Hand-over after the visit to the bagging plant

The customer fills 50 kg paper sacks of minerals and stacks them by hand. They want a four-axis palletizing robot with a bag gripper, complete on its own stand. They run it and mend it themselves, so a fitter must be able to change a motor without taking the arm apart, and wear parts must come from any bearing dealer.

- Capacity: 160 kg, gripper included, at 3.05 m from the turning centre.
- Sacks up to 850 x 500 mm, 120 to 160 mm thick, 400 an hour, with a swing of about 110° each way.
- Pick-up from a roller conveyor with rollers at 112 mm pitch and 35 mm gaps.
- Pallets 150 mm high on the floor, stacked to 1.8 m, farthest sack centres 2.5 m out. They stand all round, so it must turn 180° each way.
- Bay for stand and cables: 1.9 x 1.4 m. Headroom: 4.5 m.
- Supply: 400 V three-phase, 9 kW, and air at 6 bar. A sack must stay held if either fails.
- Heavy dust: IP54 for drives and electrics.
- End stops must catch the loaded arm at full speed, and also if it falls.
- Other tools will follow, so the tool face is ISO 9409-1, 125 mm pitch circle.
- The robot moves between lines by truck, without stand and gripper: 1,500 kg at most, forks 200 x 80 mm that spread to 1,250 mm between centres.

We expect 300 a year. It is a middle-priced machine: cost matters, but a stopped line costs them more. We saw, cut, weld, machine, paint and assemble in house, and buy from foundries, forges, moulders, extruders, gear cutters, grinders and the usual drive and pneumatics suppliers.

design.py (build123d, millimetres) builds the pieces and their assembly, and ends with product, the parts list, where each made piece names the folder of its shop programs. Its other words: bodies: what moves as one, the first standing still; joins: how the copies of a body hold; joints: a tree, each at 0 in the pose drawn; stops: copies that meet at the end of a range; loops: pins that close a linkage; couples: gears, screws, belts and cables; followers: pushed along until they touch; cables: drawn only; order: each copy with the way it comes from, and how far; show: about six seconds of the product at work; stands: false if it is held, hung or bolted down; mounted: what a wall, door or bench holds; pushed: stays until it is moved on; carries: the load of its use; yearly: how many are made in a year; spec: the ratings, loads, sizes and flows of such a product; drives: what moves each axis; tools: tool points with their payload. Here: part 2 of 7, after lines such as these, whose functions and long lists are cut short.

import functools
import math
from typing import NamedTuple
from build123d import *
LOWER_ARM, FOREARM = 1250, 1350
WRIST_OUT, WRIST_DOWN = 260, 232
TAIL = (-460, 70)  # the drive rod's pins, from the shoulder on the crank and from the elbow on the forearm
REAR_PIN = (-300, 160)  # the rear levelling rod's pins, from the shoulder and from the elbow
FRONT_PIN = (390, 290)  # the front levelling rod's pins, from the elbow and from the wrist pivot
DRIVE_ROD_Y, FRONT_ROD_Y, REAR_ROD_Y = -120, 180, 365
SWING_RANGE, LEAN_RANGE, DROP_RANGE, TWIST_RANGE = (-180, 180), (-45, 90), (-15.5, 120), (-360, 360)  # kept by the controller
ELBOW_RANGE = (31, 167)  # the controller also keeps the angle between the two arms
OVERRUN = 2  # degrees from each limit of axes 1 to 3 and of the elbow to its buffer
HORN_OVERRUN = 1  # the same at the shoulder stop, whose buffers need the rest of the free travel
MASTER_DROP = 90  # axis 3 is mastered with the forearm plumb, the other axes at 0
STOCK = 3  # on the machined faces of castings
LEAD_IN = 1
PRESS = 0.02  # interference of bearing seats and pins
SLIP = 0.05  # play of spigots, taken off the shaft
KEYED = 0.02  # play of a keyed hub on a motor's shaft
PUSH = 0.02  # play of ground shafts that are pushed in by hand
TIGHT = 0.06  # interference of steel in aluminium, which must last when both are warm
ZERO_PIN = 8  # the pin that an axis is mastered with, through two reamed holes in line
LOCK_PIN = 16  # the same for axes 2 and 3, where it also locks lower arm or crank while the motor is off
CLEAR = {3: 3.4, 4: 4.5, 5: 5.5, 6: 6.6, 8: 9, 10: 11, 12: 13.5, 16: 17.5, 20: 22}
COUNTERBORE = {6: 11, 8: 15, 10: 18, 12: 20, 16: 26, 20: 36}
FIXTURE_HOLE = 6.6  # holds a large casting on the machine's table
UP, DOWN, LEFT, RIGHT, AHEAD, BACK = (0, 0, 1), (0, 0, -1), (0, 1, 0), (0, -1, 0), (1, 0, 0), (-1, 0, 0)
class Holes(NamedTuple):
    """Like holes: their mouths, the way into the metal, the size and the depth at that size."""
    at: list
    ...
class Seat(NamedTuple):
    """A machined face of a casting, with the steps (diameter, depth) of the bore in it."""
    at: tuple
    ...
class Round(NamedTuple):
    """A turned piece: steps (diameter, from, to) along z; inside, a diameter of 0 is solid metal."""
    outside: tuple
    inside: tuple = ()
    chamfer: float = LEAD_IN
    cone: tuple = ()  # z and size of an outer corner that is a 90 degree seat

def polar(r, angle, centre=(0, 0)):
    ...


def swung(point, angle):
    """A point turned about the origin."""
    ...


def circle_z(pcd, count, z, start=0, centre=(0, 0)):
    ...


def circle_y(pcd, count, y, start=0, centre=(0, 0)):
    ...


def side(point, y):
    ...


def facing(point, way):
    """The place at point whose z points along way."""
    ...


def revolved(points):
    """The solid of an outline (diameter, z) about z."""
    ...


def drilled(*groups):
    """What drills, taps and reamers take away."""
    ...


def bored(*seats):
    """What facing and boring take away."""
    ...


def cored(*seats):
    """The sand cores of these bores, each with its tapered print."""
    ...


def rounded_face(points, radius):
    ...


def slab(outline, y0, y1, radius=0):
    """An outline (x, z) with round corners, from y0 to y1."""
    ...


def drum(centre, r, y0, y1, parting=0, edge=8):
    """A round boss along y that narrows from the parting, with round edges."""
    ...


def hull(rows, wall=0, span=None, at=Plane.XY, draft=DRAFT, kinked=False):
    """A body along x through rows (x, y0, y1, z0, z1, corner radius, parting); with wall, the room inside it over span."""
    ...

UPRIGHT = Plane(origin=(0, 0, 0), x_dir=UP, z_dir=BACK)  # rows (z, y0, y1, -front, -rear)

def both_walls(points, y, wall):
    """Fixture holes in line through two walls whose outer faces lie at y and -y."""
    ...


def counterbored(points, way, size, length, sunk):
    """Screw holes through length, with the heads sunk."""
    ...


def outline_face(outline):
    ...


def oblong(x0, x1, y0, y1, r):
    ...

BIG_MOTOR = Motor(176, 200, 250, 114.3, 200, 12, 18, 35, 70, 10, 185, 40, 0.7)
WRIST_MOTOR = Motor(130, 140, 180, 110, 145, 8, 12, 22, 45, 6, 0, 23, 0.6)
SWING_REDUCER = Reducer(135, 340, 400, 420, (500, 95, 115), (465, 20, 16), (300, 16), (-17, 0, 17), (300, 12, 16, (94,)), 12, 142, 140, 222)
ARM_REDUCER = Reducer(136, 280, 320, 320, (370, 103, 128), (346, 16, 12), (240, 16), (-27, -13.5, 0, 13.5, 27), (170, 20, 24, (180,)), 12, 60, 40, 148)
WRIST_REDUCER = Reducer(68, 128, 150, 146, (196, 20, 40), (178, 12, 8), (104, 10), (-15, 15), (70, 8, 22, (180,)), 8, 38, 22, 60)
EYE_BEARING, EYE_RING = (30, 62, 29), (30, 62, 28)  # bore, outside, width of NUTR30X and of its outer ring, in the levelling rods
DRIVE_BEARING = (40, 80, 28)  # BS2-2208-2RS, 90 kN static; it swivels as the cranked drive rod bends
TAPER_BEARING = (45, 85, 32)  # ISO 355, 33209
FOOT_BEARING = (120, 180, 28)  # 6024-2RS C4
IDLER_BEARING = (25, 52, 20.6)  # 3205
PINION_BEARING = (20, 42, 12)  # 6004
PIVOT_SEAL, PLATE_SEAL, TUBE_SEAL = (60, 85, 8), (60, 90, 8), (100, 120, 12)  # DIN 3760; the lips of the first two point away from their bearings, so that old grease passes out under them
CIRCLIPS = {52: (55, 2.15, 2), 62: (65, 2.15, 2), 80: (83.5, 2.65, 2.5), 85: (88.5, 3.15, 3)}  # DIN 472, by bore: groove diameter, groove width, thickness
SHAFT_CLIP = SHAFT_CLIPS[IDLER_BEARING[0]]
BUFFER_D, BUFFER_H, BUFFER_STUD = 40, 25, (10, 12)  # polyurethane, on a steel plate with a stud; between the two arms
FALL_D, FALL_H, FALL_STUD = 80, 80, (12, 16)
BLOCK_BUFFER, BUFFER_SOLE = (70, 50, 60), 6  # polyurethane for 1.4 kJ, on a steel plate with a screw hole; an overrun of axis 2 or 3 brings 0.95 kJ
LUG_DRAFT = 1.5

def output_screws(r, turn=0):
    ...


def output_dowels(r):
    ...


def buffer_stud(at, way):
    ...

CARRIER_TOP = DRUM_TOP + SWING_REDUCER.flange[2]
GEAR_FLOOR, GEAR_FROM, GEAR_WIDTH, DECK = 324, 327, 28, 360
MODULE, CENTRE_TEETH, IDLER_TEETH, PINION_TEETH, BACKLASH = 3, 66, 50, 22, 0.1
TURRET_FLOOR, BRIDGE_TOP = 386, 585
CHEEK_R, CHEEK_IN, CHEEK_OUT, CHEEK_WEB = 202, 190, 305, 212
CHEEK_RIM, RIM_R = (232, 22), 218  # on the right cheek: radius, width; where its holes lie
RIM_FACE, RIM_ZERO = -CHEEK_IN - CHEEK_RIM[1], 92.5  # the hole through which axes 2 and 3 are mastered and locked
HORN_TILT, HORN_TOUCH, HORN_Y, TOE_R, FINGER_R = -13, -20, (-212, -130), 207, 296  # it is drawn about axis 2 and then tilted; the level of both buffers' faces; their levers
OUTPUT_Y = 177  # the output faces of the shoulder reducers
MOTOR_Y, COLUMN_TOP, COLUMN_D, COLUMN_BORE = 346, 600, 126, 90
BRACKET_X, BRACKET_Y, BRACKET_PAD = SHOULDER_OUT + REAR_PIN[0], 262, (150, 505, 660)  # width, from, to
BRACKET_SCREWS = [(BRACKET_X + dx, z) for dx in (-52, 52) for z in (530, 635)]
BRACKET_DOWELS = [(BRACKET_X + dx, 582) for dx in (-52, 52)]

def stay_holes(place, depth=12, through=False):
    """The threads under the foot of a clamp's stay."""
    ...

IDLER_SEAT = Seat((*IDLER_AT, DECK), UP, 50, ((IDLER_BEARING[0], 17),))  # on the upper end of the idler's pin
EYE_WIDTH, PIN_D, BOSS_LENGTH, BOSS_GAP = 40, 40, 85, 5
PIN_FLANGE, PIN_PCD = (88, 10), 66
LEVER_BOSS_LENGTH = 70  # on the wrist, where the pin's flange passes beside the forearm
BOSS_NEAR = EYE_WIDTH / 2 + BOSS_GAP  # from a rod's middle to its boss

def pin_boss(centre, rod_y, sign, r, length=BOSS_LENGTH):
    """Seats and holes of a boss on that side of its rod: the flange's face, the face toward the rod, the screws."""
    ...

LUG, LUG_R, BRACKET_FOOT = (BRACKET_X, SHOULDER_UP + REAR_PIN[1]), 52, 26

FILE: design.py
LUG_BOSS = pin_boss(LUG, REAR_ROD_Y, 1, LUG_R)
ACROSS = Plane(origin=(BRACKET_X, 0, 0), x_dir=UP, z_dir=LEFT)  # rows (z, rear, front, y0, y1)
BRACKET_ROWS = [(515, -24, 24, 266, 288, 9), (590, -24, 24, 272, 350, 9), (670, -24, 24, 280, 404, 9), (770, -24, 24, 345, 445, 9), (870, -26, 26, 396, 467, 9), (930, -26, 26, 398, 467, 9)]
BRACKET_HOLES = [
    LUG_BOSS[2],
    Holes([side(p, BRACKET_Y) for p in BRACKET_SCREWS], LEFT, CLEAR[16], BRACKET_FOOT + 3, through=True),
    Holes([side(p, BRACKET_Y + BRACKET_FOOT + 3) for p in BRACKET_SCREWS], RIGHT, COUNTERBORE[16] + 2, 4, "spot"),
    Holes([side(p, BRACKET_Y) for p in BRACKET_DOWELS], LEFT, 12, 15, "ream")]


def lug_core():
    d, near, far = PIN_D - 2 * STOCK, LUG_BOSS[1].at[1] - 30, LUG_BOSS[0].at[1] + 30
    return revolved([(0, near - 2), (d, near), (d, far), (0, far + 2)]).moved(facing(side(LUG, 0), LEFT))


@functools.cache
def rod_bracket_casting():
    half, low, high = BRACKET_PAD[0] / 2, *BRACKET_PAD[1:]
    near, far = LUG_BOSS[1].at[1] - STOCK - 1, LUG_BOSS[0].at[1] + STOCK + 1
    with BuildPart() as casting:
        with BuildSketch(Plane.YZ.offset(BRACKET_X)):
            with Locations((BRACKET_Y + BRACKET_FOOT / 2 - 1, (low + high) / 2)):
                RectangleRounded(BRACKET_FOOT + 8, high - low, 4)
        extrude(amount=half, taper=1.2, both=True)
        add(hull(BRACKET_ROWS, at=ACROSS, draft=4))
        lug = revolved([(0, near), (2 * LUG_R - 10, near), (2 * LUG_R, near + 6), (2 * LUG_R, far - 6), (2 * LUG_R - 10, far), (0, far)]).moved(facing(side(LUG, 0), LEFT))
        add(lug & hull([(LUG[1] + s * 60, -70, 70, near, far, 4) for s in (-1, 1)], at=ACROSS, kinked=True))  # its ends have draft
        add(lug_core(), mode=Mode.SUBTRACT)
    return casting.part


def make_rod_bracket():
    with BuildPart() as bracket:
        add(rod_bracket_casting())
        split(bisect_by=Plane.XZ.offset(-BRACKET_Y), keep=Keep.BOTTOM)
        add(bored(*LUG_BOSS[:2]), mode=Mode.SUBTRACT)
        add(drilled(*BRACKET_HOLES), mode=Mode.SUBTRACT)
    return bracket.part


# ---------------------------------------------------------------- lower arm
EAR, EAR_CLIP, EAR_BEARING, CAP_SPIGOT = 68, 3, 24, 12  # an ear's thickness; where the seal's circlip and the bearing begin, from its inner face
CAP_PCD, STUB_PCD = 110, 122
ELBOW_GAP, WRIST_GAP = 112, 74  # half the width between the ears
FOOT_R, FOOT_RIGHT, FOOT_LEFT, FOOT_PLATE, FOOT_RIM = 185, -130, 182, 36, 16
FOOT_SLOT, SLOT_TOP = (-40, 76), 105
FOOT_FLOAT = 1  # the two reducers locate arm and crank, so the bearing between them lies loose in the arm and finds its own place
EAR_R, THROAT, WINDOW_FROM, WINDOW_HALF, ARM_WALL = 84, 1075, 925, 48, 13
LOWER_ROWS = [(20, -124, 172, -176, 160, 22), (130, -122, 160, -178, 118, 22), (300, -116, 120, -160, 56, 22), (480, -115, 115, -146, 42, 22), (700, -115, 115, -130, 40, 22),
              (900, -116, 116, -112, 44, 22), (980, -128, 128, -104, 50, 22), (1090, -168, 168, -92, 68, 20), (1170, -172, 172, -82, 74, 18), (1245, -172, 172, -74, 74, 18)]
STOP_LUG = [(198, -60), (300, -85), (315, -5), (260, 45), (198, 30)]
BUFFER_Y, CRANK_EDGE = -158, 126  # the plane in which the stops of the crank lie; its upper edge
FOLDED, STRETCHED = ELBOW_RANGE[0] - OVERRUN - 180, ELBOW_RANGE[1] + OVERRUN - 180  # how crank and forearm are turned from the lower arm at the elbow's stops
HUNG, LAID = -DROP_RANGE[1] - HORN_OVERRUN, 90 - LEAN_RANGE[1] - HORN_OVERRUN  # how crank and lower arm are turned from the turret at the shoulder stop
FINGER_OUTLINE = [*(swung((FINGER_R + s * (FALL_D / 2 + 1), HORN_TOUCH - 1), HORN_TILT - LAID) for s in (-1, 1)), (326, -2),
                  *(swung((x, CRANK_EDGE + BUFFER_H - STOCK), FOLDED) for x in (-266, -207))]  # the stop lug reaches into that plane
BULKHEAD_X, BULKHEAD_THICK, BULKHEAD_WINDOW = 290, 14, (-50, 80, -110, 30)  # carries the finger's load into all four walls
HARNESS_Y, CLAMP_SCREW_X, FOOT_CLAMP_SEAT = 18, (-10, 10), 52  # a harness clamp hangs in its window, screwed from the arm's back
FOOT_CLAMP_SCREWS = Holes([(BULKHEAD_X + x, HARNESS_Y, FOOT_CLAMP_SEAT) for x in CLAMP_SCREW_X], DOWN, CLEAR[6], FOOT_CLAMP_SEAT - BULKHEAD_WINDOW[3], through=True, sink=14)
FOOT_CLAMP_WELLS = Holes([(x, y, z + 10) for x, y, z in FOOT_CLAMP_SCREWS.at], DOWN, 16, 10)
TAIL_UNDER = (-295, 22)  # where the forearm's tail meets its buffer
ARM_BUFFERS = [buffer_stud(side(swung((-238, CRANK_EDGE + BUFFER_H + 1), FOLDED), BUFFER_Y), side(swung((0, 1), FOLDED), 0)),
               buffer_stud(tuple(Vector(LOWER_ARM, -82, 0) + side(swung((TAIL_UNDER[0], TAIL_UNDER[1] - BUFFER_H), STRETCHED), 0)), side(swung((0, -1), STRETCHED), 0))]
BUFFER_FLATS = [(20, 78), (14, 48)]  # the cutter of the flat under each, and its height
BACK_PADS = [[(465, 32), (480, 52), (590, 51), (605, 30)], [(835, 34), (850, 60), (935, 63), (986, 53), (992, 40)]]
HEEL = [(0, -140), (0, -268), (-38, -268), (-92, -55)]  # hanging straight down
# The hollow narrows toward the fork, whose solid ears hold the thrust of the taper bearings; the harness lies in a trough in its floor
THROAT_ROWS = [(780, -104, 104, -112, 31, 9), (900, -97, 97, -78, 24, 20), (1000, -84, 84, -66, 28, 24), (THROAT + 35, -84, 84, -60, 36, 24)]
HARNESS_TROUGH = (-34, 34, -96, -40, 12)
THROAT_LINE, THROAT_R, WINDOW_R = [(THROAT - 45, -170), (THROAT, -20), (THROAT, 20), (THROAT - 70, 130)], 30, 40


def ear_seats(centre, gap, r):
    """Both ears of a fork have one plain bore for cup and seal, sized in line; the seal stops on a circlip."""
    groove, width, _ = CIRCLIPS[TAPER_BEARING[1]]
    return [Seat(side(centre, s * (gap + EAR)), (0, -s, 0), 2 * r + 6, ((TAPER_BEARING[1], EAR + 1),), (groove, EAR - EAR_CLIP, width)) for s in (1, -1)]


def heel_face(turn, y, lead=0):
    """A heel that meets its buffer in the trough when its link is turned so far; lead makes up for the draft."""
    return rounded_face([side(swung((x + lead - BLOCK_BUFFER[2], z), -turn), y) for x, z in HEEL], 8)


def buffer_flat(stud):
    """The two lower corners of the flat that is milled, from the right, on the drafted face under a buffer."""
    middle, half = Vector(stud.at[0]) + Vector(LEFT) * (BUFFER_D / 2 + 2), Vector(stud.way).cross(Vector(LEFT)) * (BUFFER_D / 2)
    return middle - half, middle + half


def cap_holes(centre, y):
    return Holes(circle_y(CAP_PCD, 3, y, 50, centre), (0, -math.copysign(1, y), 0), 8, 16, "tap")


ELBOW_SEATS = ear_seats((LOWER_ARM, 0), ELBOW_GAP, EAR_R)
FOOT_SEAT = Seat((0, FOOT_LEFT, 0), RIGHT, 2 * FOOT_R + 6, ((ARM_REDUCER.nose, FOOT_LEFT - OUTPUT_Y),))
FOOT_BEARING_SEAT = Seat((0, FOOT_RIGHT, 0), LEFT, 2 * FOOT_R + 6, ((FOOT_BEARING[1] + SLIP, FOOT_BEARING[2] + FOOT_FLOAT), (166, FOOT_PLATE + 2)))
ARM_OUTPUT, (ARM_DOWEL,), ARM_DOWEL_OUT = output_screws(ARM_REDUCER), output_dowels(ARM_REDUCER), 16  # the spigot centres, one relieved pin clocks, and the screws' friction carries 20 kNm
ARM_PIN_SEAT, CRANK_PIN_SEAT = (Seat(side(ARM_DOWEL, s * OUTPUT_Y), (0, -s, 0), 24, ((ARM_REDUCER.dowels[1], ARM_DOWEL_OUT + 2),)) for s in (1, -1))
ELBOW_CAP_HOLES = cap_holes((LOWER_ARM, 0), -ELBOW_GAP - EAR)
STUB_HOLES = Holes(circle_y(STUB_PCD, 6, ELBOW_GAP + EAR, 0, (LOWER_ARM, 0)), RIGHT, 10, 24, "tap")
LOWER_FIXTURE = both_walls([(480, -45), (860, -45)], 116, 20)
SHIELD_PAD, SHIELD_Z = 904, -118
SHIELD_HOLES = Holes([(SHIELD_PAD, y, SHIELD_Z) for y in (-24, 24)], UP, 6, 28, "tap", True)
LOWER_HOLES = [SHIELD_HOLES, ELBOW_CAP_HOLES, STUB_HOLES, Holes([side(p, OUTPUT_Y) for p in ARM_OUTPUT], RIGHT, 16, FOOT_PLATE - 4, "tap", True),
               Holes([side(polar(RIM_R, RIM_ZERO - 90), -129)], LEFT, LOCK_PIN, 12, "ream"), *ARM_BUFFERS, FOOT_CLAMP_WELLS, FOOT_CLAMP_SCREWS]


@functools.cache
def lower_arm_skin():
    with BuildPart() as skin:
        add(hull(LOWER_ROWS))
        add(drum((0, 0), FOOT_R, FOOT_RIGHT - STOCK, FOOT_LEFT + STOCK, edge=14))
        add(drum((LOWER_ARM, 0), EAR_R + 4, -ELBOW_GAP - EAR - STOCK, ELBOW_GAP + EAR + STOCK))
        add(slab([(SHIELD_PAD - 18, SHIELD_Z + 14), (SHIELD_PAD - 13, SHIELD_Z), (SHIELD_PAD + 13, SHIELD_Z), (SHIELD_PAD + 18, SHIELD_Z + 14)], -40, 40, 3))
        extrude(rounded_face([(x, -100, z) for x, z in STOP_LUG], 14), amount=29, dir=RIGHT, taper=8)
        extrude(rounded_face([side(p, -100) for p in FINGER_OUTLINE], 5), amount=-100 - HORN_Y[0], dir=RIGHT, taper=LUG_DRAFT)
        extrude(heel_face(90 - LEAN_RANGE[0] + OVERRUN, 70, 1.8), amount=FOOT_LEFT - 74, dir=LEFT, taper=LUG_DRAFT)
        for outline in BACK_PADS:
            extrude(rounded_face([side(p, 0) for p in outline], 5), amount=106, dir=RIGHT, taper=LUG_DRAFT)
    return skin.part


def bulkhead():
    y0, y1, z0, z1 = BULKHEAD_WINDOW
    with BuildPart() as wall:
        with BuildSketch(Plane.YZ.offset(BULKHEAD_X)):
            Rectangle(2 * FOOT_R, 2 * FOOT_R)
            add(outline_face(oblong(y0, y1, z0, z1, 25)), mode=Mode.SUBTRACT)
        extrude(amount=BULKHEAD_THICK / 2, both=True)
        with BuildSketch(Plane.XY.offset(z1)):
            with Locations((BULKHEAD_X, HARNESS_Y)):
                RectangleRounded(46, 22, 10)
        extrude(amount=FOOT_CLAMP_SEAT)
    return wall.part


@functools.cache
def lower_arm_room():
    """The hollow, with the slot of the foot, the window and the gap of the fork."""
    with BuildPart() as room:
        add(hull(LOWER_ROWS, ARM_WALL, (190, THROAT + 60)))
        add(hull([(0, -FOOT_R, FOOT_R, -FOOT_R, FOOT_R, 9), *THROAT_ROWS], kinked=True), mode=Mode.INTERSECT)
        add(hull([(row[0], *HARNESS_TROUGH) for row in THROAT_ROWS[::2]], kinked=True))
        add(bulkhead(), mode=Mode.SUBTRACT)
        add(hull([(60, -88, 130, -148, 118, 16), (225, -96, 122, -152, 60, 16)], kinked=True))
        add(drum((0, 0), FOOT_R - FOOT_RIM, FOOT_RIGHT + FOOT_PLATE, FOOT_LEFT - FOOT_PLATE, edge=10))
        for x0, x1, y0, y1, z0, z1, r in ((-FOOT_R - 40, SLOT_TOP, *FOOT_SLOT, -FOOT_R - 40, FOOT_R + 40, 28), (WINDOW_FROM, THROAT + 60, -WINDOW_HALF, WINDOW_HALF, -160, -45, WINDOW_R)):
            add(Solid.extrude(rounded_face([(x0, y0, z0), (x1, y0, z0), (x1, y1, z0), (x0, y1, z0)], r), Vector(0, 0, z1 - z0)))
        loft([Pos(0, 0, z) * outline_face(oblong(x, LOWER_ARM + 130, -ELBOW_GAP, ELBOW_GAP, THROAT_R)) for x, z in THROAT_LINE], ruled=True)
        add(cored(*ELBOW_SEATS, FOOT_BEARING_SEAT))
    return room.part


@functools.cache
def lower_arm_casting():
    with BuildPart() as casting:
        add(lower_arm_skin())
        add(lower_arm_room(), mode=Mode.SUBTRACT)
    return casting.part


def make_lower_arm():
    with BuildPart() as arm:
        add(lower_arm_casting())
        add(bored(*ELBOW_SEATS, FOOT_SEAT, FOOT_BEARING_SEAT, ARM_PIN_SEAT), mode=Mode.SUBTRACT)
        for stud, (cutter, height) in zip(ARM_BUFFERS, BUFFER_FLATS):
            (start, end), out = buffer_flat(stud), Vector(stud.way) * -2 * cutter
            run_out = (end - start).normalized() * cutter / 2
            extrude(rounded_face([start - run_out, end + run_out, end + run_out + out, start - run_out + out], cutter / 2), amount=height + 2, dir=RIGHT, mode=Mode.SUBTRACT)
        add(drilled(*LOWER_FIXTURE, *LOWER_HOLES), mode=Mode.SUBTRACT)
    return arm.part


# ---------------------------------------------------------------- crank and drive rod
FORK_HALF, FORK_GAP, FORK_SPOT, FORK_D, FORK_HEAD = 45, 26, 2, 50, (56, 6)  # nothing bears on the cored walls of the gap
FORK_RIGHT, FORK_LEFT = DRIVE_ROD_Y - FORK_HALF, DRIVE_ROD_Y + FORK_HALF
CRANK_R, CRANK_INNER, CRANK_END, CRANK_END_R, CRANK_LEFT = 166, -138, (-485, 58), 102, -40
CRANK_PARTING = -150
CRANK_ROWS = [(*row, CRANK_PARTING) for row in ((-480, -162, -78, -32, 148, 10), (-360, -162, -80, -18, 138, 10), (-250, -170, -134, -34, 128, 8), (-160, -175, -141, -85, 125, 8), (-70, -175, -141, -120, 125, 8))]
CRANK_SLOT = [(-620, -80), (-390, -80), (-385, 45), (-262, 150), (-262, 200), (-620, 200)]
TOE, CRANK_LUG_Y = [(150, HORN_TOUCH), (243, HORN_TOUCH), (240, 22), (125, 90)], (-180, -136)  # as it lies on the horn's buffer
CRANK_SEAT = Seat((0, -FOOT_LEFT, 0), LEFT, 2 * CRANK_R + 6, ((ARM_REDUCER.nose, FOOT_LEFT - OUTPUT_Y),))
CRANK_STUB = ((FOOT_BEARING[0] + PRESS, FOOT_BEARING[2]), (134, FOOT_BEARING[2] + 6))  # diameter, length from its end
CRANK_STUB_END = FOOT_RIGHT + FOOT_BEARING[2]
FORK_SPOTS = [Holes([side(TAIL, FORK_RIGHT)], LEFT, FORK_D + 12, FORK_SPOT, "spot"), Holes([side(TAIL, CRANK_LEFT)], RIGHT, FORK_D + 12, CRANK_LEFT - FORK_LEFT + FORK_SPOT, "spot")]
FORK_BORE = Holes([side(TAIL, FORK_RIGHT + FORK_SPOT)], LEFT, FORK_D, 2 * (FORK_HALF - FORK_SPOT), "ream", True, sink=FORK_HEAD[0])
CRANK_POCKETS = [((0, 0), 84, -146), ((-334, 32), 60, -128), ((-300, 140), 100, -102)]  # centre, diameter, floor
CRANK_FIXTURE = Holes([(-200, -174, 70), (-272, -174, 10)], LEFT, FIXTURE_HOLE, 60, through=True)
CRANK_RING = Holes([side(p, -OUTPUT_Y) for p in ARM_OUTPUT], LEFT, 16, OUTPUT_Y + CRANK_INNER, "tap", True)
CRANK_HOLES = [CRANK_RING, Holes([side(polar(RIM_R, RIM_ZERO + MASTER_DROP), -173)], LEFT, LOCK_PIN, 14, "ream")]


@functools.cache
def crank_skin():
    with BuildPart() as skin:
        add(hull(CRANK_ROWS))
        add(drum((0, 0), CRANK_R, -FOOT_LEFT - STOCK, CRANK_INNER, CRANK_PARTING, 6))
        add(drum(CRANK_END, CRANK_END_R, FORK_RIGHT, CRANK_LEFT, CRANK_PARTING, 5))
        add(drum((0, 0), CRANK_STUB[1][0] / 2 + STOCK, CRANK_INNER - 10, CRANK_STUB_END + STOCK, CRANK_INNER - 10, 4))
        for lug in (heel_face(OVERRUN - DROP_RANGE[0], CRANK_PARTING), rounded_face([side(swung(p, HORN_TILT - HUNG), CRANK_PARTING) for p in TOE], 5)):
            for way, y in zip((RIGHT, LEFT), CRANK_LUG_Y):
                extrude(lug, amount=abs(y - CRANK_PARTING), dir=way, taper=LUG_DRAFT)
    return skin.part


@functools.cache
def crank_casting():
    with BuildPart() as casting:
        add(crank_skin())
        add(slab(CRANK_SLOT, DRIVE_ROD_Y - FORK_GAP, DRIVE_ROD_Y + FORK_GAP, 10), mode=Mode.SUBTRACT)
        add([drum(centre, d / 2, floor, -60, -60, 8) for centre, d, floor in CRANK_POCKETS], mode=Mode.SUBTRACT)
    return casting.part


def make_crank():
    (journal, length), (shoulder, foot) = CRANK_STUB
    with BuildPart() as crank:
        add(crank_casting())
        add(revolved([(0, -10), (160, -10), (160, foot), (shoulder, foot), (shoulder, length), (journal, length), (journal, LEAD_IN), (journal - 2 * LEAD_IN, 0), (0, 0)])
            .moved(facing((0, CRANK_STUB_END, 0), RIGHT)), mode=Mode.SUBTRACT)
        add(bored(CRANK_SEAT, CRANK_PIN_SEAT), mode=Mode.SUBTRACT)
        add(drilled(CRANK_FIXTURE, FORK_BORE, *CRANK_HOLES), mode=Mode.SUBTRACT)
        add(drilled(*FORK_SPOTS), mode=Mode.SUBTRACT)
    return crank.part


class Rod(NamedTuple):
    length: float
    eye: float
    rows: list
    fixture: list
    parting: float = 0
    bearing: tuple = EYE_RING
    holes: tuple = ()


DRIVE_ROD = Rod(LOWER_ARM, 58, [(10, -17, 17, -42, 48, 7), (60, -18, 18, -36, 80, 7), (130, -18, 18, 14, 142, 7), (195, -4, 40, 62, 192, 7), (280, -2, 42, 82, 192, 7), (930, -2, 42, 82, 192, 7),
                                (1035, -4, 40, 62, 192, 7), (1120, -18, 18, 12, 138, 7), (1190, -18, 18, -36, 80, 7), (1240, -17, 17, -42, 48, 7)], [(240, 132), (1000, 132)], 7, DRIVE_BEARING)
FRONT_ROD = Rod(FOREARM, 45, [(10, -16, 16, -34, 34, 6), (80, -16, 16, -38, 38, 6), (670, -16, 16, -38, 40, 6), (700, -19, 19, -44, 40, 6), (810, -19, 19, -44, 38, 6),
                              (870, -16, 16, -24, 36, 6), (1270, -16, 16, -27, 29, 6), (1340, -16, 16, -32, 32, 6)], [(110, 0), (1240, 0)],
                holes=(Holes([(54, -16, z) for z in (-10, 10)], LEFT, 6, 12, "tap"),))
REAR_ROD = Rod(LOWER_ARM, 46, [(10, -16, 16, -34, 34, 7), (110, -15, 15, -22, 22, 7), (320, -19, 19, -18, 18, 7), (930, -19, 19, -18, 18, 7), (1140, -15, 15, -22, 22, 7),
                               (1240, -16, 16, -34, 34, 7)], [(220, 0), (1030, 0)])  # its depth lets it pass over the left motor while the shoulder stop gives


def eye_seats(rod):
    """Each eye is bored from the left, to a shoulder, and grooved for a circlip."""
    _, outside, width = rod.bearing
    lip, (groove, groove_width, _) = (EYE_WIDTH - width) / 2, CIRCLIPS[outside]
    return [Seat((x, EYE_WIDTH / 2, 0), RIGHT, 2 * rod.eye + 6, ((outside - PRESS, lip + width), (outside - 8, EYE_WIDTH + 1)), (groove, lip, groove_width)) for x in (0, rod.length)]


def eye_backs(rod):
    return [Seat((x, -EYE_WIDTH / 2, 0), LEFT, 2 * rod.eye + 6, ()) for x in (0, rod.length)]


def rod_fixture(rod):
    return Holes([side(p, max(row[2] for row in rod.rows)) for p in rod.fixture], RIGHT, FIXTURE_HOLE, EYE_WIDTH + 6, through=True)


def rod_casting(rod):
    with BuildPart() as casting:
        add(hull([(*row, rod.parting) for row in rod.rows], draft=4, kinked=True))
        for x in (0, rod.length):
            add(drum((x, 0), rod.eye, -EYE_WIDTH / 2 - STOCK, EYE_WIDTH / 2 + STOCK, rod.parting, 5))
        add(cored(*eye_seats(rod)), mode=Mode.SUBTRACT)
    return casting.part


def machined_rod(rod):
    with BuildPart() as link:
        add(rod_casting(rod))
        add(bored(*eye_seats(rod), *eye_backs(rod)), mode=Mode.SUBTRACT)
        add(drilled(rod_fixture(rod), *rod.holes), mode=Mode.SUBTRACT)
    return link.part


def make_drive_rod():
    return machined_rod(DRIVE_ROD)


def make_front_rod():
    return machined_rod(FRONT_ROD)


def make_rear_rod():
    return machined_rod(REAR_ROD)


# ---------------------------------------------------------------- forearm
SHAFT_D, HUB_CORE, HUB_LAND, FORE_WALL = TAPER_BEARING[0], 32, 55, 12  # each shaft lies in two lands, and the hub is relieved between them
ELBOW_HUB, NOSE_HUB, TAIL_R = (72, ELBOW_GAP - 4), (58, WRIST_GAP - 4), 66  # radius, half width
FORE_HUBS = [(0, ELBOW_HUB), (FOREARM, NOSE_HUB)]
FORE_ROWS = [(-455, -161, -80, 12, 130, 12, -125), (-350, -160, -66, 22, 146, 14, -120), (-170, -103, 16, 22, 150, 18, -45), (-90, -100, 84, -12, 165, 18, -5), (0, -100, 100, -58, 188, 18, 0),
             (100, -100, 100, -45, 186, 18, 0), (200, -97, 97, -5, 182, 18, 0), (300, -90, 90, 12, 177, 18, 0), (430, -76, 76, 22, 170, 18, 0), (700, -72, 72, 16, 152, 18, 0),
             (770, -71, 71, 14, 144, 18, 0), (820, -70, 70, 3, 138, 18, 0), (1000, -68, 68, -15, 116, 16, 0), (1215, -66, 66, -42, 86, 14, 0), (1280, -53, 53, -47, 70, 12, 0), (1345, -52, 52, -48, 50, 12, 0)]
FORE_LUG = [(945, 110), (950, 122), (980, 138), (1012, 114), (1016, 104)]  # on its back, toward the right
TAIL_SLOT = [(-570, 170), (-392, 170), (-385, 70), (-315, 0), (-315, -30), (-570, -30)]
TAIL_MOUTH = [(-400, 84), (-345, 48), (-300, 48), (-300, 128), (-400, 128)]  # the hollow opens into the slot
FORE_WINDOWS = [(115, 365, 42, -60, 60), (865, 1000, 28, -70, 30), (1110, 1215, 32, 40, 140)]  # from, to, half width, below, above
# Shaft and fork pin are placed by conical seats, and no cast face bears on anything
HUB_BORES = [Holes([(x, s * half, 0)], (0, -s, 0), SHAFT_D, HUB_LAND + 2, "ream", True, sink=PIVOT_SEAL[0]) for x, (_, half) in FORE_HUBS for s in (1, -1)]
HOOD_AT, HOOD_PAD = Pos(1062, 0, 112) * Rot(0, 7, 0), (44, 60, 10)  # the hood over the window in the nose holds a harness clamp
HOOD_HOLES = stay_holes(HOOD_AT, FORE_WALL + 5, True)
HATCH, HATCH_SIZE, HATCH_PAD, HATCH_SCREWS = Pos(932, 0, -11) * Rot(0, 6.5, 0), (190, 92), 14, [(sx * 78, sy * 28) for sx in (-1, 1) for sy in (-1, 1)]
HATCH_HOLES = Holes([tuple((HATCH * Pos(p)).position) for p in HATCH_SCREWS], tuple(Plane(HATCH).z_dir), 6, HATCH_PAD + 4, "tap", True)


@functools.cache
def forearm_skin():
    with BuildPart() as skin:
        add(hull(FORE_ROWS))
        add([drum((x, 0), r, -half, half, edge=5) for x, (r, half) in FORE_HUBS])
        add(drum(TAIL, TAIL_R, FORK_RIGHT + FORK_SPOT, FORK_LEFT - FORK_SPOT, DRIVE_ROD_Y, 5))
        extrude(rounded_face([side(p, 0) for p in FORE_LUG], 4), amount=60, dir=RIGHT, taper=LUG_DRAFT)
        with BuildSketch(Plane(HATCH)):
            RectangleRounded(HATCH_SIZE[0] + 4, HATCH_SIZE[1] + 4, 32)
        extrude(amount=HATCH_PAD - 3)
        with BuildSketch(Plane(HOOD_AT)):
            RectangleRounded(*HOOD_PAD[:2], 6, align=(Align.MIN, Align.CENTER))
        extrude(amount=-HOOD_PAD[2])
    return skin.part


@functools.cache
def forearm_room():
    with BuildPart() as room:
        add(hull(FORE_ROWS, FORE_WALL, (-335, 1305)))
        add(Solid.make_cylinder(SHAFT_D / 2 + 27, 400, Plane.XZ.offset(-200)), mode=Mode.SUBTRACT)
        add(slab(TAIL_MOUTH, DRIVE_ROD_Y - FORK_GAP + 6, DRIVE_ROD_Y + FORK_GAP + 6, 10))
        for x0, x1, half, z0, z1 in FORE_WINDOWS:
            add(Solid.extrude(rounded_face([(x0, -half, z0), (x1, -half, z0), (x1, half, z0), (x0, half, z0)], half - 4), Vector(0, 0, z1 - z0)))
    return room.part


def hub_reliefs():
    return [drum((x, 0), SHAFT_D / 2 + 8, HUB_LAND - half, half - HUB_LAND, edge=2) for x, (_, half) in FORE_HUBS]


@functools.cache
def forearm_casting():
    with BuildPart() as casting:
        add(forearm_skin())
        add(forearm_room(), mode=Mode.SUBTRACT)
        add(slab(TAIL_SLOT, DRIVE_ROD_Y - FORK_GAP, DRIVE_ROD_Y + FORK_GAP, 10), mode=Mode.SUBTRACT)
        add([drum((x, 0), HUB_CORE / 2, -half - 25, half + 25, edge=2) for x, (_, half) in FORE_HUBS], mode=Mode.SUBTRACT)
        add(hub_reliefs(), mode=Mode.SUBTRACT)
    return casting.part


def make_forearm():
    with BuildPart() as forearm:
        add(forearm_casting())
        add(drilled(*HUB_BORES, FORK_BORE, HATCH_HOLES, HOOD_HOLES), mode=Mode.SUBTRACT)
    return forearm.part


# ---------------------------------------------------------------- elbow plate
PLATE_HUB, PLATE_HUB_R, PLATE_BOSS_R = (203, 307), 66, 47
PLATE_PARTING, PLATE_WEB, PLATE_RIM = 270, 12, 40
PLATE_OUTLINE = [(10, -48), (FRONT_PIN[0] + 30, FRONT_PIN[1] - 22), (FRONT_PIN[0] - 8, FRONT_PIN[1] + 36), (30, 222), (REAR_PIN[0] + 2, REAR_PIN[1] + 38), (REAR_PIN[0] - 26, REAR_PIN[1] - 26)]
PLATE_WINDOW = [(8, -18), (FRONT_PIN[0] - 10, FRONT_PIN[1] - 16), (32, 200), (REAR_PIN[0] + 10, REAR_PIN[1] + 6)]
PLATE_BEARINGS = (213, 255)  # where the two cones begin
PLATE_BLENDS = [((0, 0), PLATE_HUB_R, 222, 303), (FRONT_PIN, PLATE_BOSS_R, 218, 287), (REAR_PIN, PLATE_BOSS_R, 257, 330)]  # rim and web flare into hub and bosses: centre, radius, from, to
BLEND_REACH = 95
PLATE_SEATS = [Seat((0, PLATE_HUB[1], 0), RIGHT, 2 * PLATE_HUB_R + 6, ((TAPER_BEARING[1] - PRESS, PLATE_HUB[1] - PLATE_BEARINGS[1]), (75, PLATE_HUB[1] - PLATE_BEARINGS[0] - TAPER_BEARING[2] + 1))),
               Seat((0, PLATE_HUB[0], 0), LEFT, 2 * PLATE_HUB_R + 6, ((PLATE_SEAL[1], PLATE_SEAL[2] + 1), (TAPER_BEARING[1] - PRESS, PLATE_BEARINGS[0] + TAPER_BEARING[2] - PLATE_HUB[0]),))]
PLATE_FRONT_BOSS, PLATE_REAR_BOSS = pin_boss(FRONT_PIN, FRONT_ROD_Y, 1, PLATE_BOSS_R), pin_boss(REAR_PIN, REAR_ROD_Y, -1, PLATE_BOSS_R)
PLATE_CAP_HOLES = cap_holes((0, 0), PLATE_HUB[1])
PLATE_FIXTURE = Holes([side(p, PLATE_PARTING + PLATE_WEB / 2) for p in ((170, 175), (-130, 130))], RIGHT, FIXTURE_HOLE, PLATE_WEB, through=True)
PLATE_HOLES = [PLATE_CAP_HOLES, PLATE_FRONT_BOSS[2], PLATE_REAR_BOSS[2]]

def plate_cores():
    inner = PLATE_SEATS[1]._replace(steps=(PLATE_SEATS[1].steps[1], (75, 50)))
    return cored(PLATE_SEATS[0], inner, PLATE_FRONT_BOSS[0], PLATE_REAR_BOSS[0])


def flare(centre, r, y0, y1):
    """A round blend that falls from a boss to the web in a hollow curve on each side."""
    with BuildPart() as blend:
        with BuildSketch(Plane.XZ):
            with BuildLine():
                ends = []
                for y, s in ((y0, -1), (y1, 1)):
                    web = PLATE_PARTING + s * (PLATE_WEB / 2 - 1)
                    ends.append(((r - 4, y), (r + BLEND_REACH, web)))
                    ThreePointArc(ends[-1][0], (r + 0.45 * BLEND_REACH, web + 0.32 * (y - web)), ends[-1][1])
                for pair_of_ends in zip(*ends):
                    Line(*pair_of_ends)
            make_face()
        revolve(axis=Axis.Z)
    return blend.part.moved(facing(side(centre, 0), LEFT) * Rot(0, 0, 90))


def plate_blends():
    flares = [flare(*row) for row in PLATE_BLENDS]
    with BuildPart() as blends:
        for way in (LEFT, RIGHT):
            extrude(rounded_face([side(p, PLATE_PARTING) for p in PLATE_OUTLINE], 20), amount=BOSS_LENGTH, dir=way, taper=3)
        add(Part() + flares, mode=Mode.INTERSECT)
    return blends.part


@functools.cache
def elbow_plate_casting():
    with BuildPart() as casting:
        for way in (LEFT, RIGHT):
            extrude(rounded_face([side(p, PLATE_PARTING) for p in PLATE_OUTLINE], 20), amount=PLATE_RIM / 2, dir=way, taper=3)
        for s in (1, -1):
            floor = rounded_face([side(p, PLATE_PARTING + s * PLATE_WEB / 2) for p in PLATE_WINDOW], 14)
            mouth = Face(floor.outer_wire().offset_2d(3)).moved(Pos(0, s * (PLATE_RIM - PLATE_WEB + 2) / 2, 0))
            loft([floor, mouth], ruled=True, mode=Mode.SUBTRACT)
        add(plate_blends())
        add(drum((0, 0), PLATE_HUB_R + 1, PLATE_HUB[0] - STOCK, PLATE_HUB[1] + STOCK, PLATE_PARTING, 4))
        for centre, boss in ((FRONT_PIN, PLATE_FRONT_BOSS), (REAR_PIN, PLATE_REAR_BOSS)):
            low, high = sorted(seat.at[1] for seat in boss[:2])
            add(drum(centre, PLATE_BOSS_R + 1, low - STOCK, high + STOCK, PLATE_PARTING, 4))
        add(plate_cores(), mode=Mode.SUBTRACT)
    return casting.part


def make_elbow_plate():
    with BuildPart() as plate:
        add(elbow_plate_casting())
        add(bored(*PLATE_SEATS, *PLATE_FRONT_BOSS[:2], *PLATE_REAR_BOSS[:2]), mode=Mode.SUBTRACT)
        add(drilled(PLATE_FIXTURE, *PLATE_HOLES), mode=Mode.SUBTRACT)
    return plate.part


# ---------------------------------------------------------------- wrist housing
WRIST_EAR_R, WRIST_SIDE, WRIST_BELLY = 70, 130, -140
BARREL_D, BARREL_TOP, BARREL_FOOT, WELL_D, WRIST_MOTOR_Z, CUP_D = 226, -72, -158, 194, -112, 162
WRIST_CHEEK = [(-42, -48), (22, WRIST_BELLY), (232, WRIST_BELLY), (222, -62), (40, 52)]
LEVER_ROWS = [(-132, 20, 126, -352, -90, 18), (-60, -8, 130, -372, -70, 22), (20, 6, 133, -384, -118, 22), (150, 78, 143, -408, -252, 18), (225, 82, 148, -424, -312, 16), (285, 84, 149, -428, -352, 16)]
LEVER_HOLLOW = [(150, -98), (338, -98), (374, 190)]
LEVER_POCKETS = [([(290, -76), (350, -76), (386, 150), (284, 150), (196, 50), (196, 10)], 104), ([(292, 140), (384, 140), (404, 254), (354, 254)], 112)]  # on its inner side: outline, floor
LEVER_BOSS_R, WRIST_FLOOR, CHEEK_INNER = 47, -112, 100
WRIST_SEATS = ear_seats((0, 0), WRIST_GAP, WRIST_EAR_R)
WRIST_BOSS = pin_boss(FRONT_PIN, FRONT_ROD_Y, -1, LEVER_BOSS_R, LEVER_BOSS_LENGTH)
BARREL_SEAT = Seat((WRIST_OUT, 0, BARREL_FOOT), UP, WRIST_REDUCER.flange[0] + 14, ((CUP_D, 36),))
WRIST_CAP_HOLES = [cap_holes((0, 0), s * (WRIST_GAP + EAR)) for s in (1, -1)]
WRIST_RING = Holes(circle_z(*WRIST_REDUCER.ring[:2], BARREL_FOOT, 15, (WRIST_OUT, 0)), UP, 8, 18, "tap")
WRIST_PADS = [((105, -95), 66, -135, 46, 8), ((290, -104), 46, -116, 30, 6)]  # centre, size, face, hole pitch, thread
FRONT_PAD, FRONT_PAD_AT, FRONT_PAD_PITCH = 382, (4, -72), (36, 40)
FRONT_PAD_HOLES = Holes([(FRONT_PAD, FRONT_PAD_AT[0] + a * FRONT_PAD_PITCH[0] / 2, FRONT_PAD_AT[1] + b * FRONT_PAD_PITCH[1] / 2) for a in (-1, 1) for b in (-1, 1)], BACK, 6, 13, "tap")
GREASE_Z, GREASE_ANGLES = -137, (270, 330)  # fill and vent, above the reducer; it drains through the tool flange
WRIST_ZERO = 315  # a two-pin gauge sets a hole in the tool flange's rim under this one in the barrel
WRIST_CLOCK = Holes([(WRIST_OUT - WRIST_REDUCER.ring[0] / 2, 0, BARREL_FOOT)], UP, WRIST_REDUCER.case_dowel, 12, "ream")
WRIST_STAY_AT = Pos(75, 0, WRIST_FLOOR)


def grease_ways(centre, z, r, *size, **more):
    return [Holes([(*polar(r, a, centre), z)], (*polar(-1, a), 0), *size, **more) for a in GREASE_ANGLES]


WRIST_FIXTURE = both_walls([(30, -90), (150, -48)], WRIST_SIDE + 2, WRIST_SIDE - CHEEK_INNER + 4)
WRIST_HOLES = [
    *WRIST_CAP_HOLES, WRIST_BOSS[2], WRIST_RING, WRIST_CLOCK, FRONT_PAD_HOLES, stay_holes(WRIST_STAY_AT, 14, True),
    Holes([(*polar(BARREL_D / 2, WRIST_ZERO, (WRIST_OUT, 0)), GREASE_Z)], (*polar(-1, WRIST_ZERO), 0), ZERO_PIN, 10, "ream"),
    *(Holes([(x + a * pitch / 2, face, z + b * pitch / 2) for a in (-1, 1) for b in (-1, 1)], LEFT, size, 10, "tap") for (x, z), _, face, pitch, size in WRIST_PADS),
    *grease_ways((WRIST_OUT, 0), GREASE_Z, BARREL_D / 2, CLEAR[12], (BARREL_D - CUP_D) / 2 + 1, through=True)]


@functools.cache
def wrist_casting():
    low, high = WRIST_BOSS[0].at[1], WRIST_BOSS[1].at[1]
    with BuildPart() as casting:
        add(slab(WRIST_CHEEK, -WRIST_SIDE, WRIST_SIDE - 2, 14))
        fillet(casting.edges().group_by(Axis.Y)[0] + casting.edges().group_by(Axis.Y)[-1], 8)
        add(hull([(*r, (r[1] + r[2]) / 2) for r in LEVER_ROWS], at=UPRIGHT, draft=1))
        add(slab(LEVER_HOLLOW, 118, 170, 20), mode=Mode.SUBTRACT)
        add(slab([(-120, WRIST_FLOOR), (204, WRIST_FLOOR), (204, 130), (-120, 130)], -CHEEK_INNER, CHEEK_INNER, 10), mode=Mode.SUBTRACT)
        add([slab(outline, 30, floor, 12) for outline, floor in LEVER_POCKETS], mode=Mode.SUBTRACT)
        add([drum((0, 0), WRIST_EAR_R + 1, *sorted((s * WRIST_GAP, s * (WRIST_GAP + EAR + STOCK))), s * WRIST_GAP, 5) for s in (1, -1)])
        add(revolved([(0, BARREL_FOOT - STOCK), (WRIST_REDUCER.flange[0] + 4, BARREL_FOOT - STOCK), (BARREL_D, WRIST_BELLY - 4), (BARREL_D, BARREL_TOP - 4), (BARREL_D - 8, BARREL_TOP), (0, BARREL_TOP)])
            .moved(Pos(WRIST_OUT, 0, 0)))
        add(drum(FRONT_PIN, LEVER_BOSS_R + 1, low - STOCK, high + STOCK, (low + high) / 2, 4))
        for (x, z), size, face, _, _ in WRIST_PADS:
            add(slab([(x + a * size / 2, z + b * size / 2) for a, b in ((-1, -1), (1, -1), (1, 1), (-1, 1))], face, face + 20, 6))
        with BuildSketch(Plane.YZ.offset(FRONT_PAD)):
            with Locations(FRONT_PAD_AT):
                RectangleRounded(60, 64, 8)
        extrude(amount=-28)
        add(revolved([(0, -122), (WELL_D - 16, -122), (WELL_D, -114), (WELL_D, 235), (0, 235)]).moved(Pos(WRIST_OUT, 0, 0)), mode=Mode.SUBTRACT)
        with BuildSketch(Plane.XY.offset(WRIST_BELLY)):  # ribbed pockets under the fork
            with Locations(*((88, y) for y in (-68, 0, 68))):
                RectangleRounded(100, 56, 10)
        extrude(amount=14, mode=Mode.SUBTRACT)
        add(cored(*WRIST_SEATS, WRIST_BOSS[0], BARREL_SEAT), mode=Mode.SUBTRACT)
    return casting.part


def make_wrist_housing():
    with BuildPart() as housing:
        add(wrist_casting())
        add(bored(*WRIST_SEATS, *WRIST_BOSS[:2], BARREL_SEAT._replace(steps=((CUP_D, 42),))), mode=Mode.SUBTRACT)
        add(drilled(*WRIST_FIXTURE, *WRIST_HOLES), mode=Mode.SUBTRACT)
    return housing.part


# ---------------------------------------------------------------- turned pieces
MOTOR_FLANGE_THICK, MOTOR_FLANGE_RIM = MOTOR_Y - CHEEK_OUT, 22
MOTOR_FLANGE = Round(((376, 0, MOTOR_FLANGE_RIM), (268, MOTOR_FLANGE_RIM, MOTOR_FLANGE_THICK)), ((ARM_REDUCER.rear, 0, 9), (BIG_MOTOR.spigot, 9, MOTOR_FLANGE_THICK)), 1.5)
MOTOR_PAD, MOTOR_PAD_CORNER, MOTOR_PAD_FOOT = 196, 22, 27  # the square pad under the motor
MOTOR_FLANGE_RING = counterbored(circle_z(*ARM_REDUCER.ring[:2], MOTOR_FLANGE_RIM, 180 / ARM_REDUCER.ring[1]), DOWN, 12, MOTOR_FLANGE_RIM, 12)
GREASE_PORTS = Holes(circle_z(290, 2, MOTOR_FLANGE_RIM, 90), DOWN, 8, MOTOR_FLANGE_RIM - 9, "tap", True)  # fill and drain
MOTOR_FLANGE_HOLES = [*MOTOR_FLANGE_RING, GREASE_PORTS, Holes(circle_z(BIG_MOTOR.pcd, 4, MOTOR_FLANGE_THICK, 45), DOWN, 12, 20, "tap")]

TUBE_HUB, TUBE_FLANGE, TUBE_PCD = (150, 12), (138, 8), 122  # diameter and thickness of the reducer's hub and of the flange that is screwed to it
TUBE_FOOT = CARRIER_TOP - SWING_REDUCER.length - TUBE_HUB[1] - TUBE_FLANGE[1]
TUBE_LENGTH = TURRET_FLOOR + 4 - TUBE_FOOT
CABLE_TUBE = Round(((TUBE_FLANGE[0], 0, TUBE_FLANGE[1]), (TUBE_SEAL[0], TUBE_FLANGE[1], TUBE_LENGTH)), ((88, 0, TUBE_LENGTH),), 1.5)
TUBE_HOLES = Holes(circle_z(TUBE_PCD, 6, 0), UP, CLEAR[6], TUBE_FLANGE[1], through=True)
BUSH_RIM, BUSH_SEAT = 6, 20
BUSH_FOOT = -TUBE_LENGTH - BUSH_RIM
TUBE_BUSH = Round(((CABLE_TUBE.inside[0][0] - 2, BUSH_FOOT, -BUSH_SEAT), (CABLE_TUBE.inside[0][0] + 0.1, -BUSH_SEAT, 0), (TUBE_SEAL[0] + 6, 0, BUSH_RIM)),
                  ((78, BUSH_FOOT, BUSH_RIM),), 2)  # hangs on its rim, lines the tube and keeps the trunks off both its mouths

SLEEVE_TOP, SLEEVE_BORE, SLEEVE_PCD = GEAR_FROM + 10, 106, 123
CENTRE_GEAR = Round(((MODULE * (CENTRE_TEETH + 2), 0, GEAR_WIDTH),), ((SWING_REDUCER.sun + PRESS, 0, SLEEVE_TOP - GEAR_FROM), (SLEEVE_BORE, SLEEVE_TOP - GEAR_FROM, GEAR_WIDTH)), 0.5)
CENTRE_GEAR_HOLES = counterbored(circle_z(SLEEVE_PCD, 8, GEAR_WIDTH), DOWN, 6, GEAR_FROM + GEAR_WIDTH - SLEEVE_TOP, 7)
IDLER_SHOULDER = 3
IDLER_CLIP, IDLER_GROOVE = IDLER_SHOULDER + IDLER_BEARING[2], CIRCLIPS[IDLER_BEARING[1]]
IDLER = Round(((MODULE * (IDLER_TEETH + 2), 0, GEAR_WIDTH),), ((46, 0, IDLER_SHOULDER), (IDLER_BEARING[1] - PRESS, IDLER_SHOULDER, IDLER_CLIP),
              (IDLER_GROOVE[0], IDLER_CLIP, IDLER_CLIP + IDLER_GROOVE[1]), (IDLER_BEARING[1] - PRESS, IDLER_CLIP + IDLER_GROOVE[1], GEAR_WIDTH)), 0.5)
IDLER_COLLAR = GEAR_FROM + IDLER_SHOULDER - GEAR_FLOOR
PIN_CLIP, PIN_TOP = IDLER_COLLAR + IDLER_BEARING[2], DECK - GEAR_FLOOR + IDLER_SEAT.steps[0][1] - 1
IDLER_PIN = Round(((20 + 2 * PRESS, -16, 0), (32, 0, IDLER_COLLAR), (IDLER_BEARING[0] + PRESS / 2, IDLER_COLLAR, PIN_CLIP), (SHAFT_CLIP[0], PIN_CLIP, PIN_CLIP + SHAFT_CLIP[1]),
                   (IDLER_BEARING[0] - PUSH, PIN_CLIP + SHAFT_CLIP[1], PIN_TOP)), chamfer=1.5)  # pressed into the turntable; its upper end locates the turret, which steadies it
PINION_TOP = COLUMN_TOP - 20  # the pinion shaft is drawn from its hub downward
PINION_FROM, PINION_END = PINION_TOP - GEAR_FROM - GEAR_WIDTH, PINION_TOP - GEAR_FLOOR
PINION_SHAFT = Round(((54, 0, PINION_FROM), (MODULE * (PINION_TEETH + 2), PINION_FROM, PINION_FROM + GEAR_WIDTH), (26, PINION_FROM + GEAR_WIDTH, PINION_END),
                      (PINION_BEARING[0] + PRESS / 2, PINION_END, PINION_END + PINION_BEARING[2])), ((BIG_MOTOR.shaft + KEYED, 0, 58), (0, 58, PINION_END + PINION_BEARING[2])), 0.5)
PINION_KEYWAY = (BIG_MOTOR.key, BIG_MOTOR.shaft / 2 + 3.3, 50)  # DIN 6885: width, reach from the axis, length
PINION_SET_SCREW = Holes([(0, PINION_SHAFT.outside[0][0] / 2, 25)], RIGHT, 8, 11, "tap", True)


# Each pivot shaft is pushed through cones, sleeves and hub, which its nut clamps against its head; it is drawn out by the thread in that head
PIVOT_NUT, SHAFT_HEAD, SHAFT_THREAD = (40, 58, 11), (58, 6), 12  # thread, outside, height


def pivot_shaft(gap):
    end = gap + EAR_BEARING + TAPER_BEARING[2]
    return Round(((PIVOT_NUT[0], -end - 1 - SHAFT_THREAD, -end - 1), (37.5, -end - 1, 3 - end), (SHAFT_D - PUSH, 3 - end, end), (SHAFT_HEAD[0], end, end + SHAFT_HEAD[1])))


def puller_thread(shape):
    return Holes([(0, 0, shape.outside[-1][2])], DOWN, 12, 24, "tap")


ELBOW_SHAFT, WRIST_SHAFT = pivot_shaft(ELBOW_GAP), pivot_shaft(WRIST_GAP)
SLEEVE_CONE = 5
SLEEVE_NOSE = ELBOW_HUB[1] - ELBOW_GAP - SLEEVE_CONE
PIVOT_SLEEVE = Round(((PIVOT_SEAL[0], SLEEVE_NOSE, EAR_BEARING),), ((SHAFT_D + PUSH, SLEEVE_NOSE, EAR_BEARING),), cone=(SLEEVE_NOSE, SLEEVE_CONE))  # the seal runs on it
CENTRE_HOLE = 5
SHIM = 1  # between cap and cup, peeled to set the preload and to centre the link
CAP_NOSE = CAP_SPIGOT - SHIM
CAP_FACE, CAP_DOME = CAP_NOSE + 11, CAP_NOSE + 17
PIVOT_CAP = Round(((TAPER_BEARING[1] - SLIP, 0, CAP_NOSE), (132, CAP_NOSE, CAP_FACE), (66, CAP_FACE, CAP_DOME)), ((72, 0, 14), (0, 14, CAP_DOME)), 1.5)
PIVOT_CAP_HOLES = [*counterbored(circle_z(CAP_PCD, 3, CAP_FACE, 50), DOWN, 8, CAP_FACE - CAP_NOSE, 5), Holes([(0, 0, CAP_DOME)], DOWN, 8, CAP_DOME - 14, "tap", True),
                   Holes(circle_z(CAP_PCD, 2, CAP_FACE, 140), DOWN, 6, CAP_FACE - CAP_NOSE, "tap", True)]  # the last two are for jacking it off
STUB_FOOT, STUB_FACE, STUB_THREAD = ELBOW_GAP + EAR - CAP_SPIGOT, CAP_SPIGOT + 20, 22
STUB_D, STUB_RECESS, LOCK_NUT = 150, (PIVOT_CAP.inside[0][0], 8), (65, 20)  # the recess clears cone and cage, and holds their grease
STUB_SHOULDER, STUB_NUT = PLATE_BEARINGS[0] - STUB_FOOT, PLATE_BEARINGS[1] + TAPER_BEARING[2] - STUB_FOOT
STUB_AXLE = Round(((TAPER_BEARING[1] - SLIP, 0, CAP_SPIGOT), (STUB_D, CAP_SPIGOT, STUB_FACE), (PLATE_SEAL[0], STUB_FACE, STUB_SHOULDER), (TAPER_BEARING[0] + PRESS, STUB_SHOULDER, STUB_NUT - 6),
                   (42.5, STUB_NUT - 6, STUB_NUT - 2), (TAPER_BEARING[0], STUB_NUT - 2, STUB_NUT - 2 + STUB_THREAD)), ((STUB_RECESS[0], 0, STUB_RECESS[1]), (0, STUB_RECESS[1], STUB_NUT - 2 + STUB_THREAD)))
STUB_AXLE_HOLES = counterbored(circle_z(STUB_PCD, 6, STUB_FACE), DOWN, 10, STUB_FACE - CAP_SPIGOT, 11)
STUB_PORT = Holes([(0, STUB_D / 2, (CAP_SPIGOT + STUB_FACE) / 2)], RIGHT, 8, 10, "tap")
STUB_GREASE_WAYS = [STUB_PORT, STUB_PORT._replace(d=5, depth=50, kind="drill"), Holes([(0, 30, STUB_RECESS[1])], UP, 4, 14)]


def flanged_pin(boss_length):
    shoulder = PIN_FLANGE[1] + boss_length + BOSS_NEAR - EYE_BEARING[2] / 2
    return Round(((PIN_FLANGE[0], 0, PIN_FLANGE[1]), (PIN_D - PRESS, PIN_FLANGE[1], shoulder), (EYE_BEARING[0] + PRESS, shoulder, shoulder + EYE_BEARING[2] - 0.5)))


def end_thread(pin):
    return Holes([(0, 0, pin.outside[-1][2])], DOWN, 12, 24, "tap")


BOSS_PIN, WRIST_PIN = flanged_pin(BOSS_LENGTH), flanged_pin(LEVER_BOSS_LENGTH)
PIN_FLANGE_HOLES = counterbored(circle_z(PIN_PCD, 3, 0, 90), UP, 8, PIN_FLANGE[1], 4)
# The pin's head stops in the fork's conical seat. Its screw clamps washers, spacers and inner ring between its shoulder and the sliding bush; the washers keep the rod from rolling
GUIDE_WASHER, GUIDE_FACE = (DRIVE_BEARING[0] + 0.2, 100, 3), EYE_WIDTH / 2 + 0.3
FORK_SPACER = Round(((FORK_D, DRIVE_BEARING[2] / 2, GUIDE_FACE),), ((GUIDE_WASHER[0], DRIVE_BEARING[2] / 2, GUIDE_FACE),), 0.5)
FORK_STACK = 2 * (GUIDE_FACE + GUIDE_WASHER[2])
FORK_CONE, FORK_SHANK = 2, FORK_HALF - FORK_SPOT - FORK_STACK / 2
FORK_NECK = FORK_HEAD[1] + FORK_CONE
FORK_PIN_END = FORK_HEAD[1] + FORK_SHANK + FORK_STACK + 14
FORK_PIN = Round(((FORK_HEAD[0], 0, FORK_NECK), (FORK_D + TIGHT, FORK_NECK, FORK_HEAD[1] + FORK_SHANK), (DRIVE_BEARING[0] + PRESS, FORK_HEAD[1] + FORK_SHANK, FORK_PIN_END)), cone=(FORK_NECK, FORK_CONE))
FORK_PIN_HOLE = Holes([(0, 0, FORK_PIN_END)], DOWN, 12, 25, "tap")
FORK_BUSH_SHANK = FORK_SHANK + 4  # its head stands clear of the cast face, so that the screw clamps the bearing, and not the fork
FORK_BUSH_END = FORK_BUSH_SHANK + FORK_HEAD[1]
FORK_BUSH = Round(((FORK_D - SLIP, 0, FORK_BUSH_SHANK), (FORK_HEAD[0], FORK_BUSH_SHANK, FORK_BUSH_END)), ((DRIVE_BEARING[0] + SLIP, 0, 17), (CLEAR[12], 17, FORK_BUSH_END)), 0.5)
WASHER_THICK = 6
END_WASHER = Round(((38, 0, WASHER_THICK),), ((CLEAR[12], 0, WASHER_THICK),), 0.5)

CUP_FLANGE = 10
CUP_FOOT = BARREL_FOOT - CUP_FLANGE
CUP_TOP = WRIST_MOTOR_Z - CUP_FOOT
MOTOR_CUP = Round(((WRIST_REDUCER.flange[0], 0, CUP_FLANGE), (CUP_D - 4 * SLIP, CUP_FLANGE, CUP_TOP)), ((WRIST_REDUCER.rear, 0, 36), (WRIST_MOTOR.spigot, 36, CUP_TOP)))
MOTOR_CUP_HOLES = [Holes(circle_z(*WRIST_REDUCER.ring[:2], 0, 15), UP, CLEAR[8], CUP_FLANGE, through=True), Holes(circle_z(WRIST_MOTOR.pcd, 4, CUP_TOP, 45), DOWN, 8, 12, "tap"),
                   Holes([(-WRIST_REDUCER.ring[0] / 2, 0, 0)], UP, WRIST_REDUCER.case_dowel, CUP_FLANGE, "ream", True)]
MOTOR_CUP_PORTS = grease_ways((0, 0), GREASE_Z - CUP_FOOT, CUP_D / 2, 8, 12, "tap", True)
WRIST_OUTPUT_Z = CUP_FOOT - WRIST_REDUCER.flange[2]
FLANGE_D, FLANGE_PCD, FLANGE_RECESS = 160, 125, (80, 8)  # ISO 9409-1-125-6-M10
FLANGE_PILOT, FLANGE_WELL = 3, (24, 14)  # the drain plug is sunk in the well
FLANGE_THICK = WRIST_DOWN + WRIST_OUTPUT_Z + FLANGE_PILOT
FLANGE_BACK = FLANGE_THICK - FLANGE_PILOT
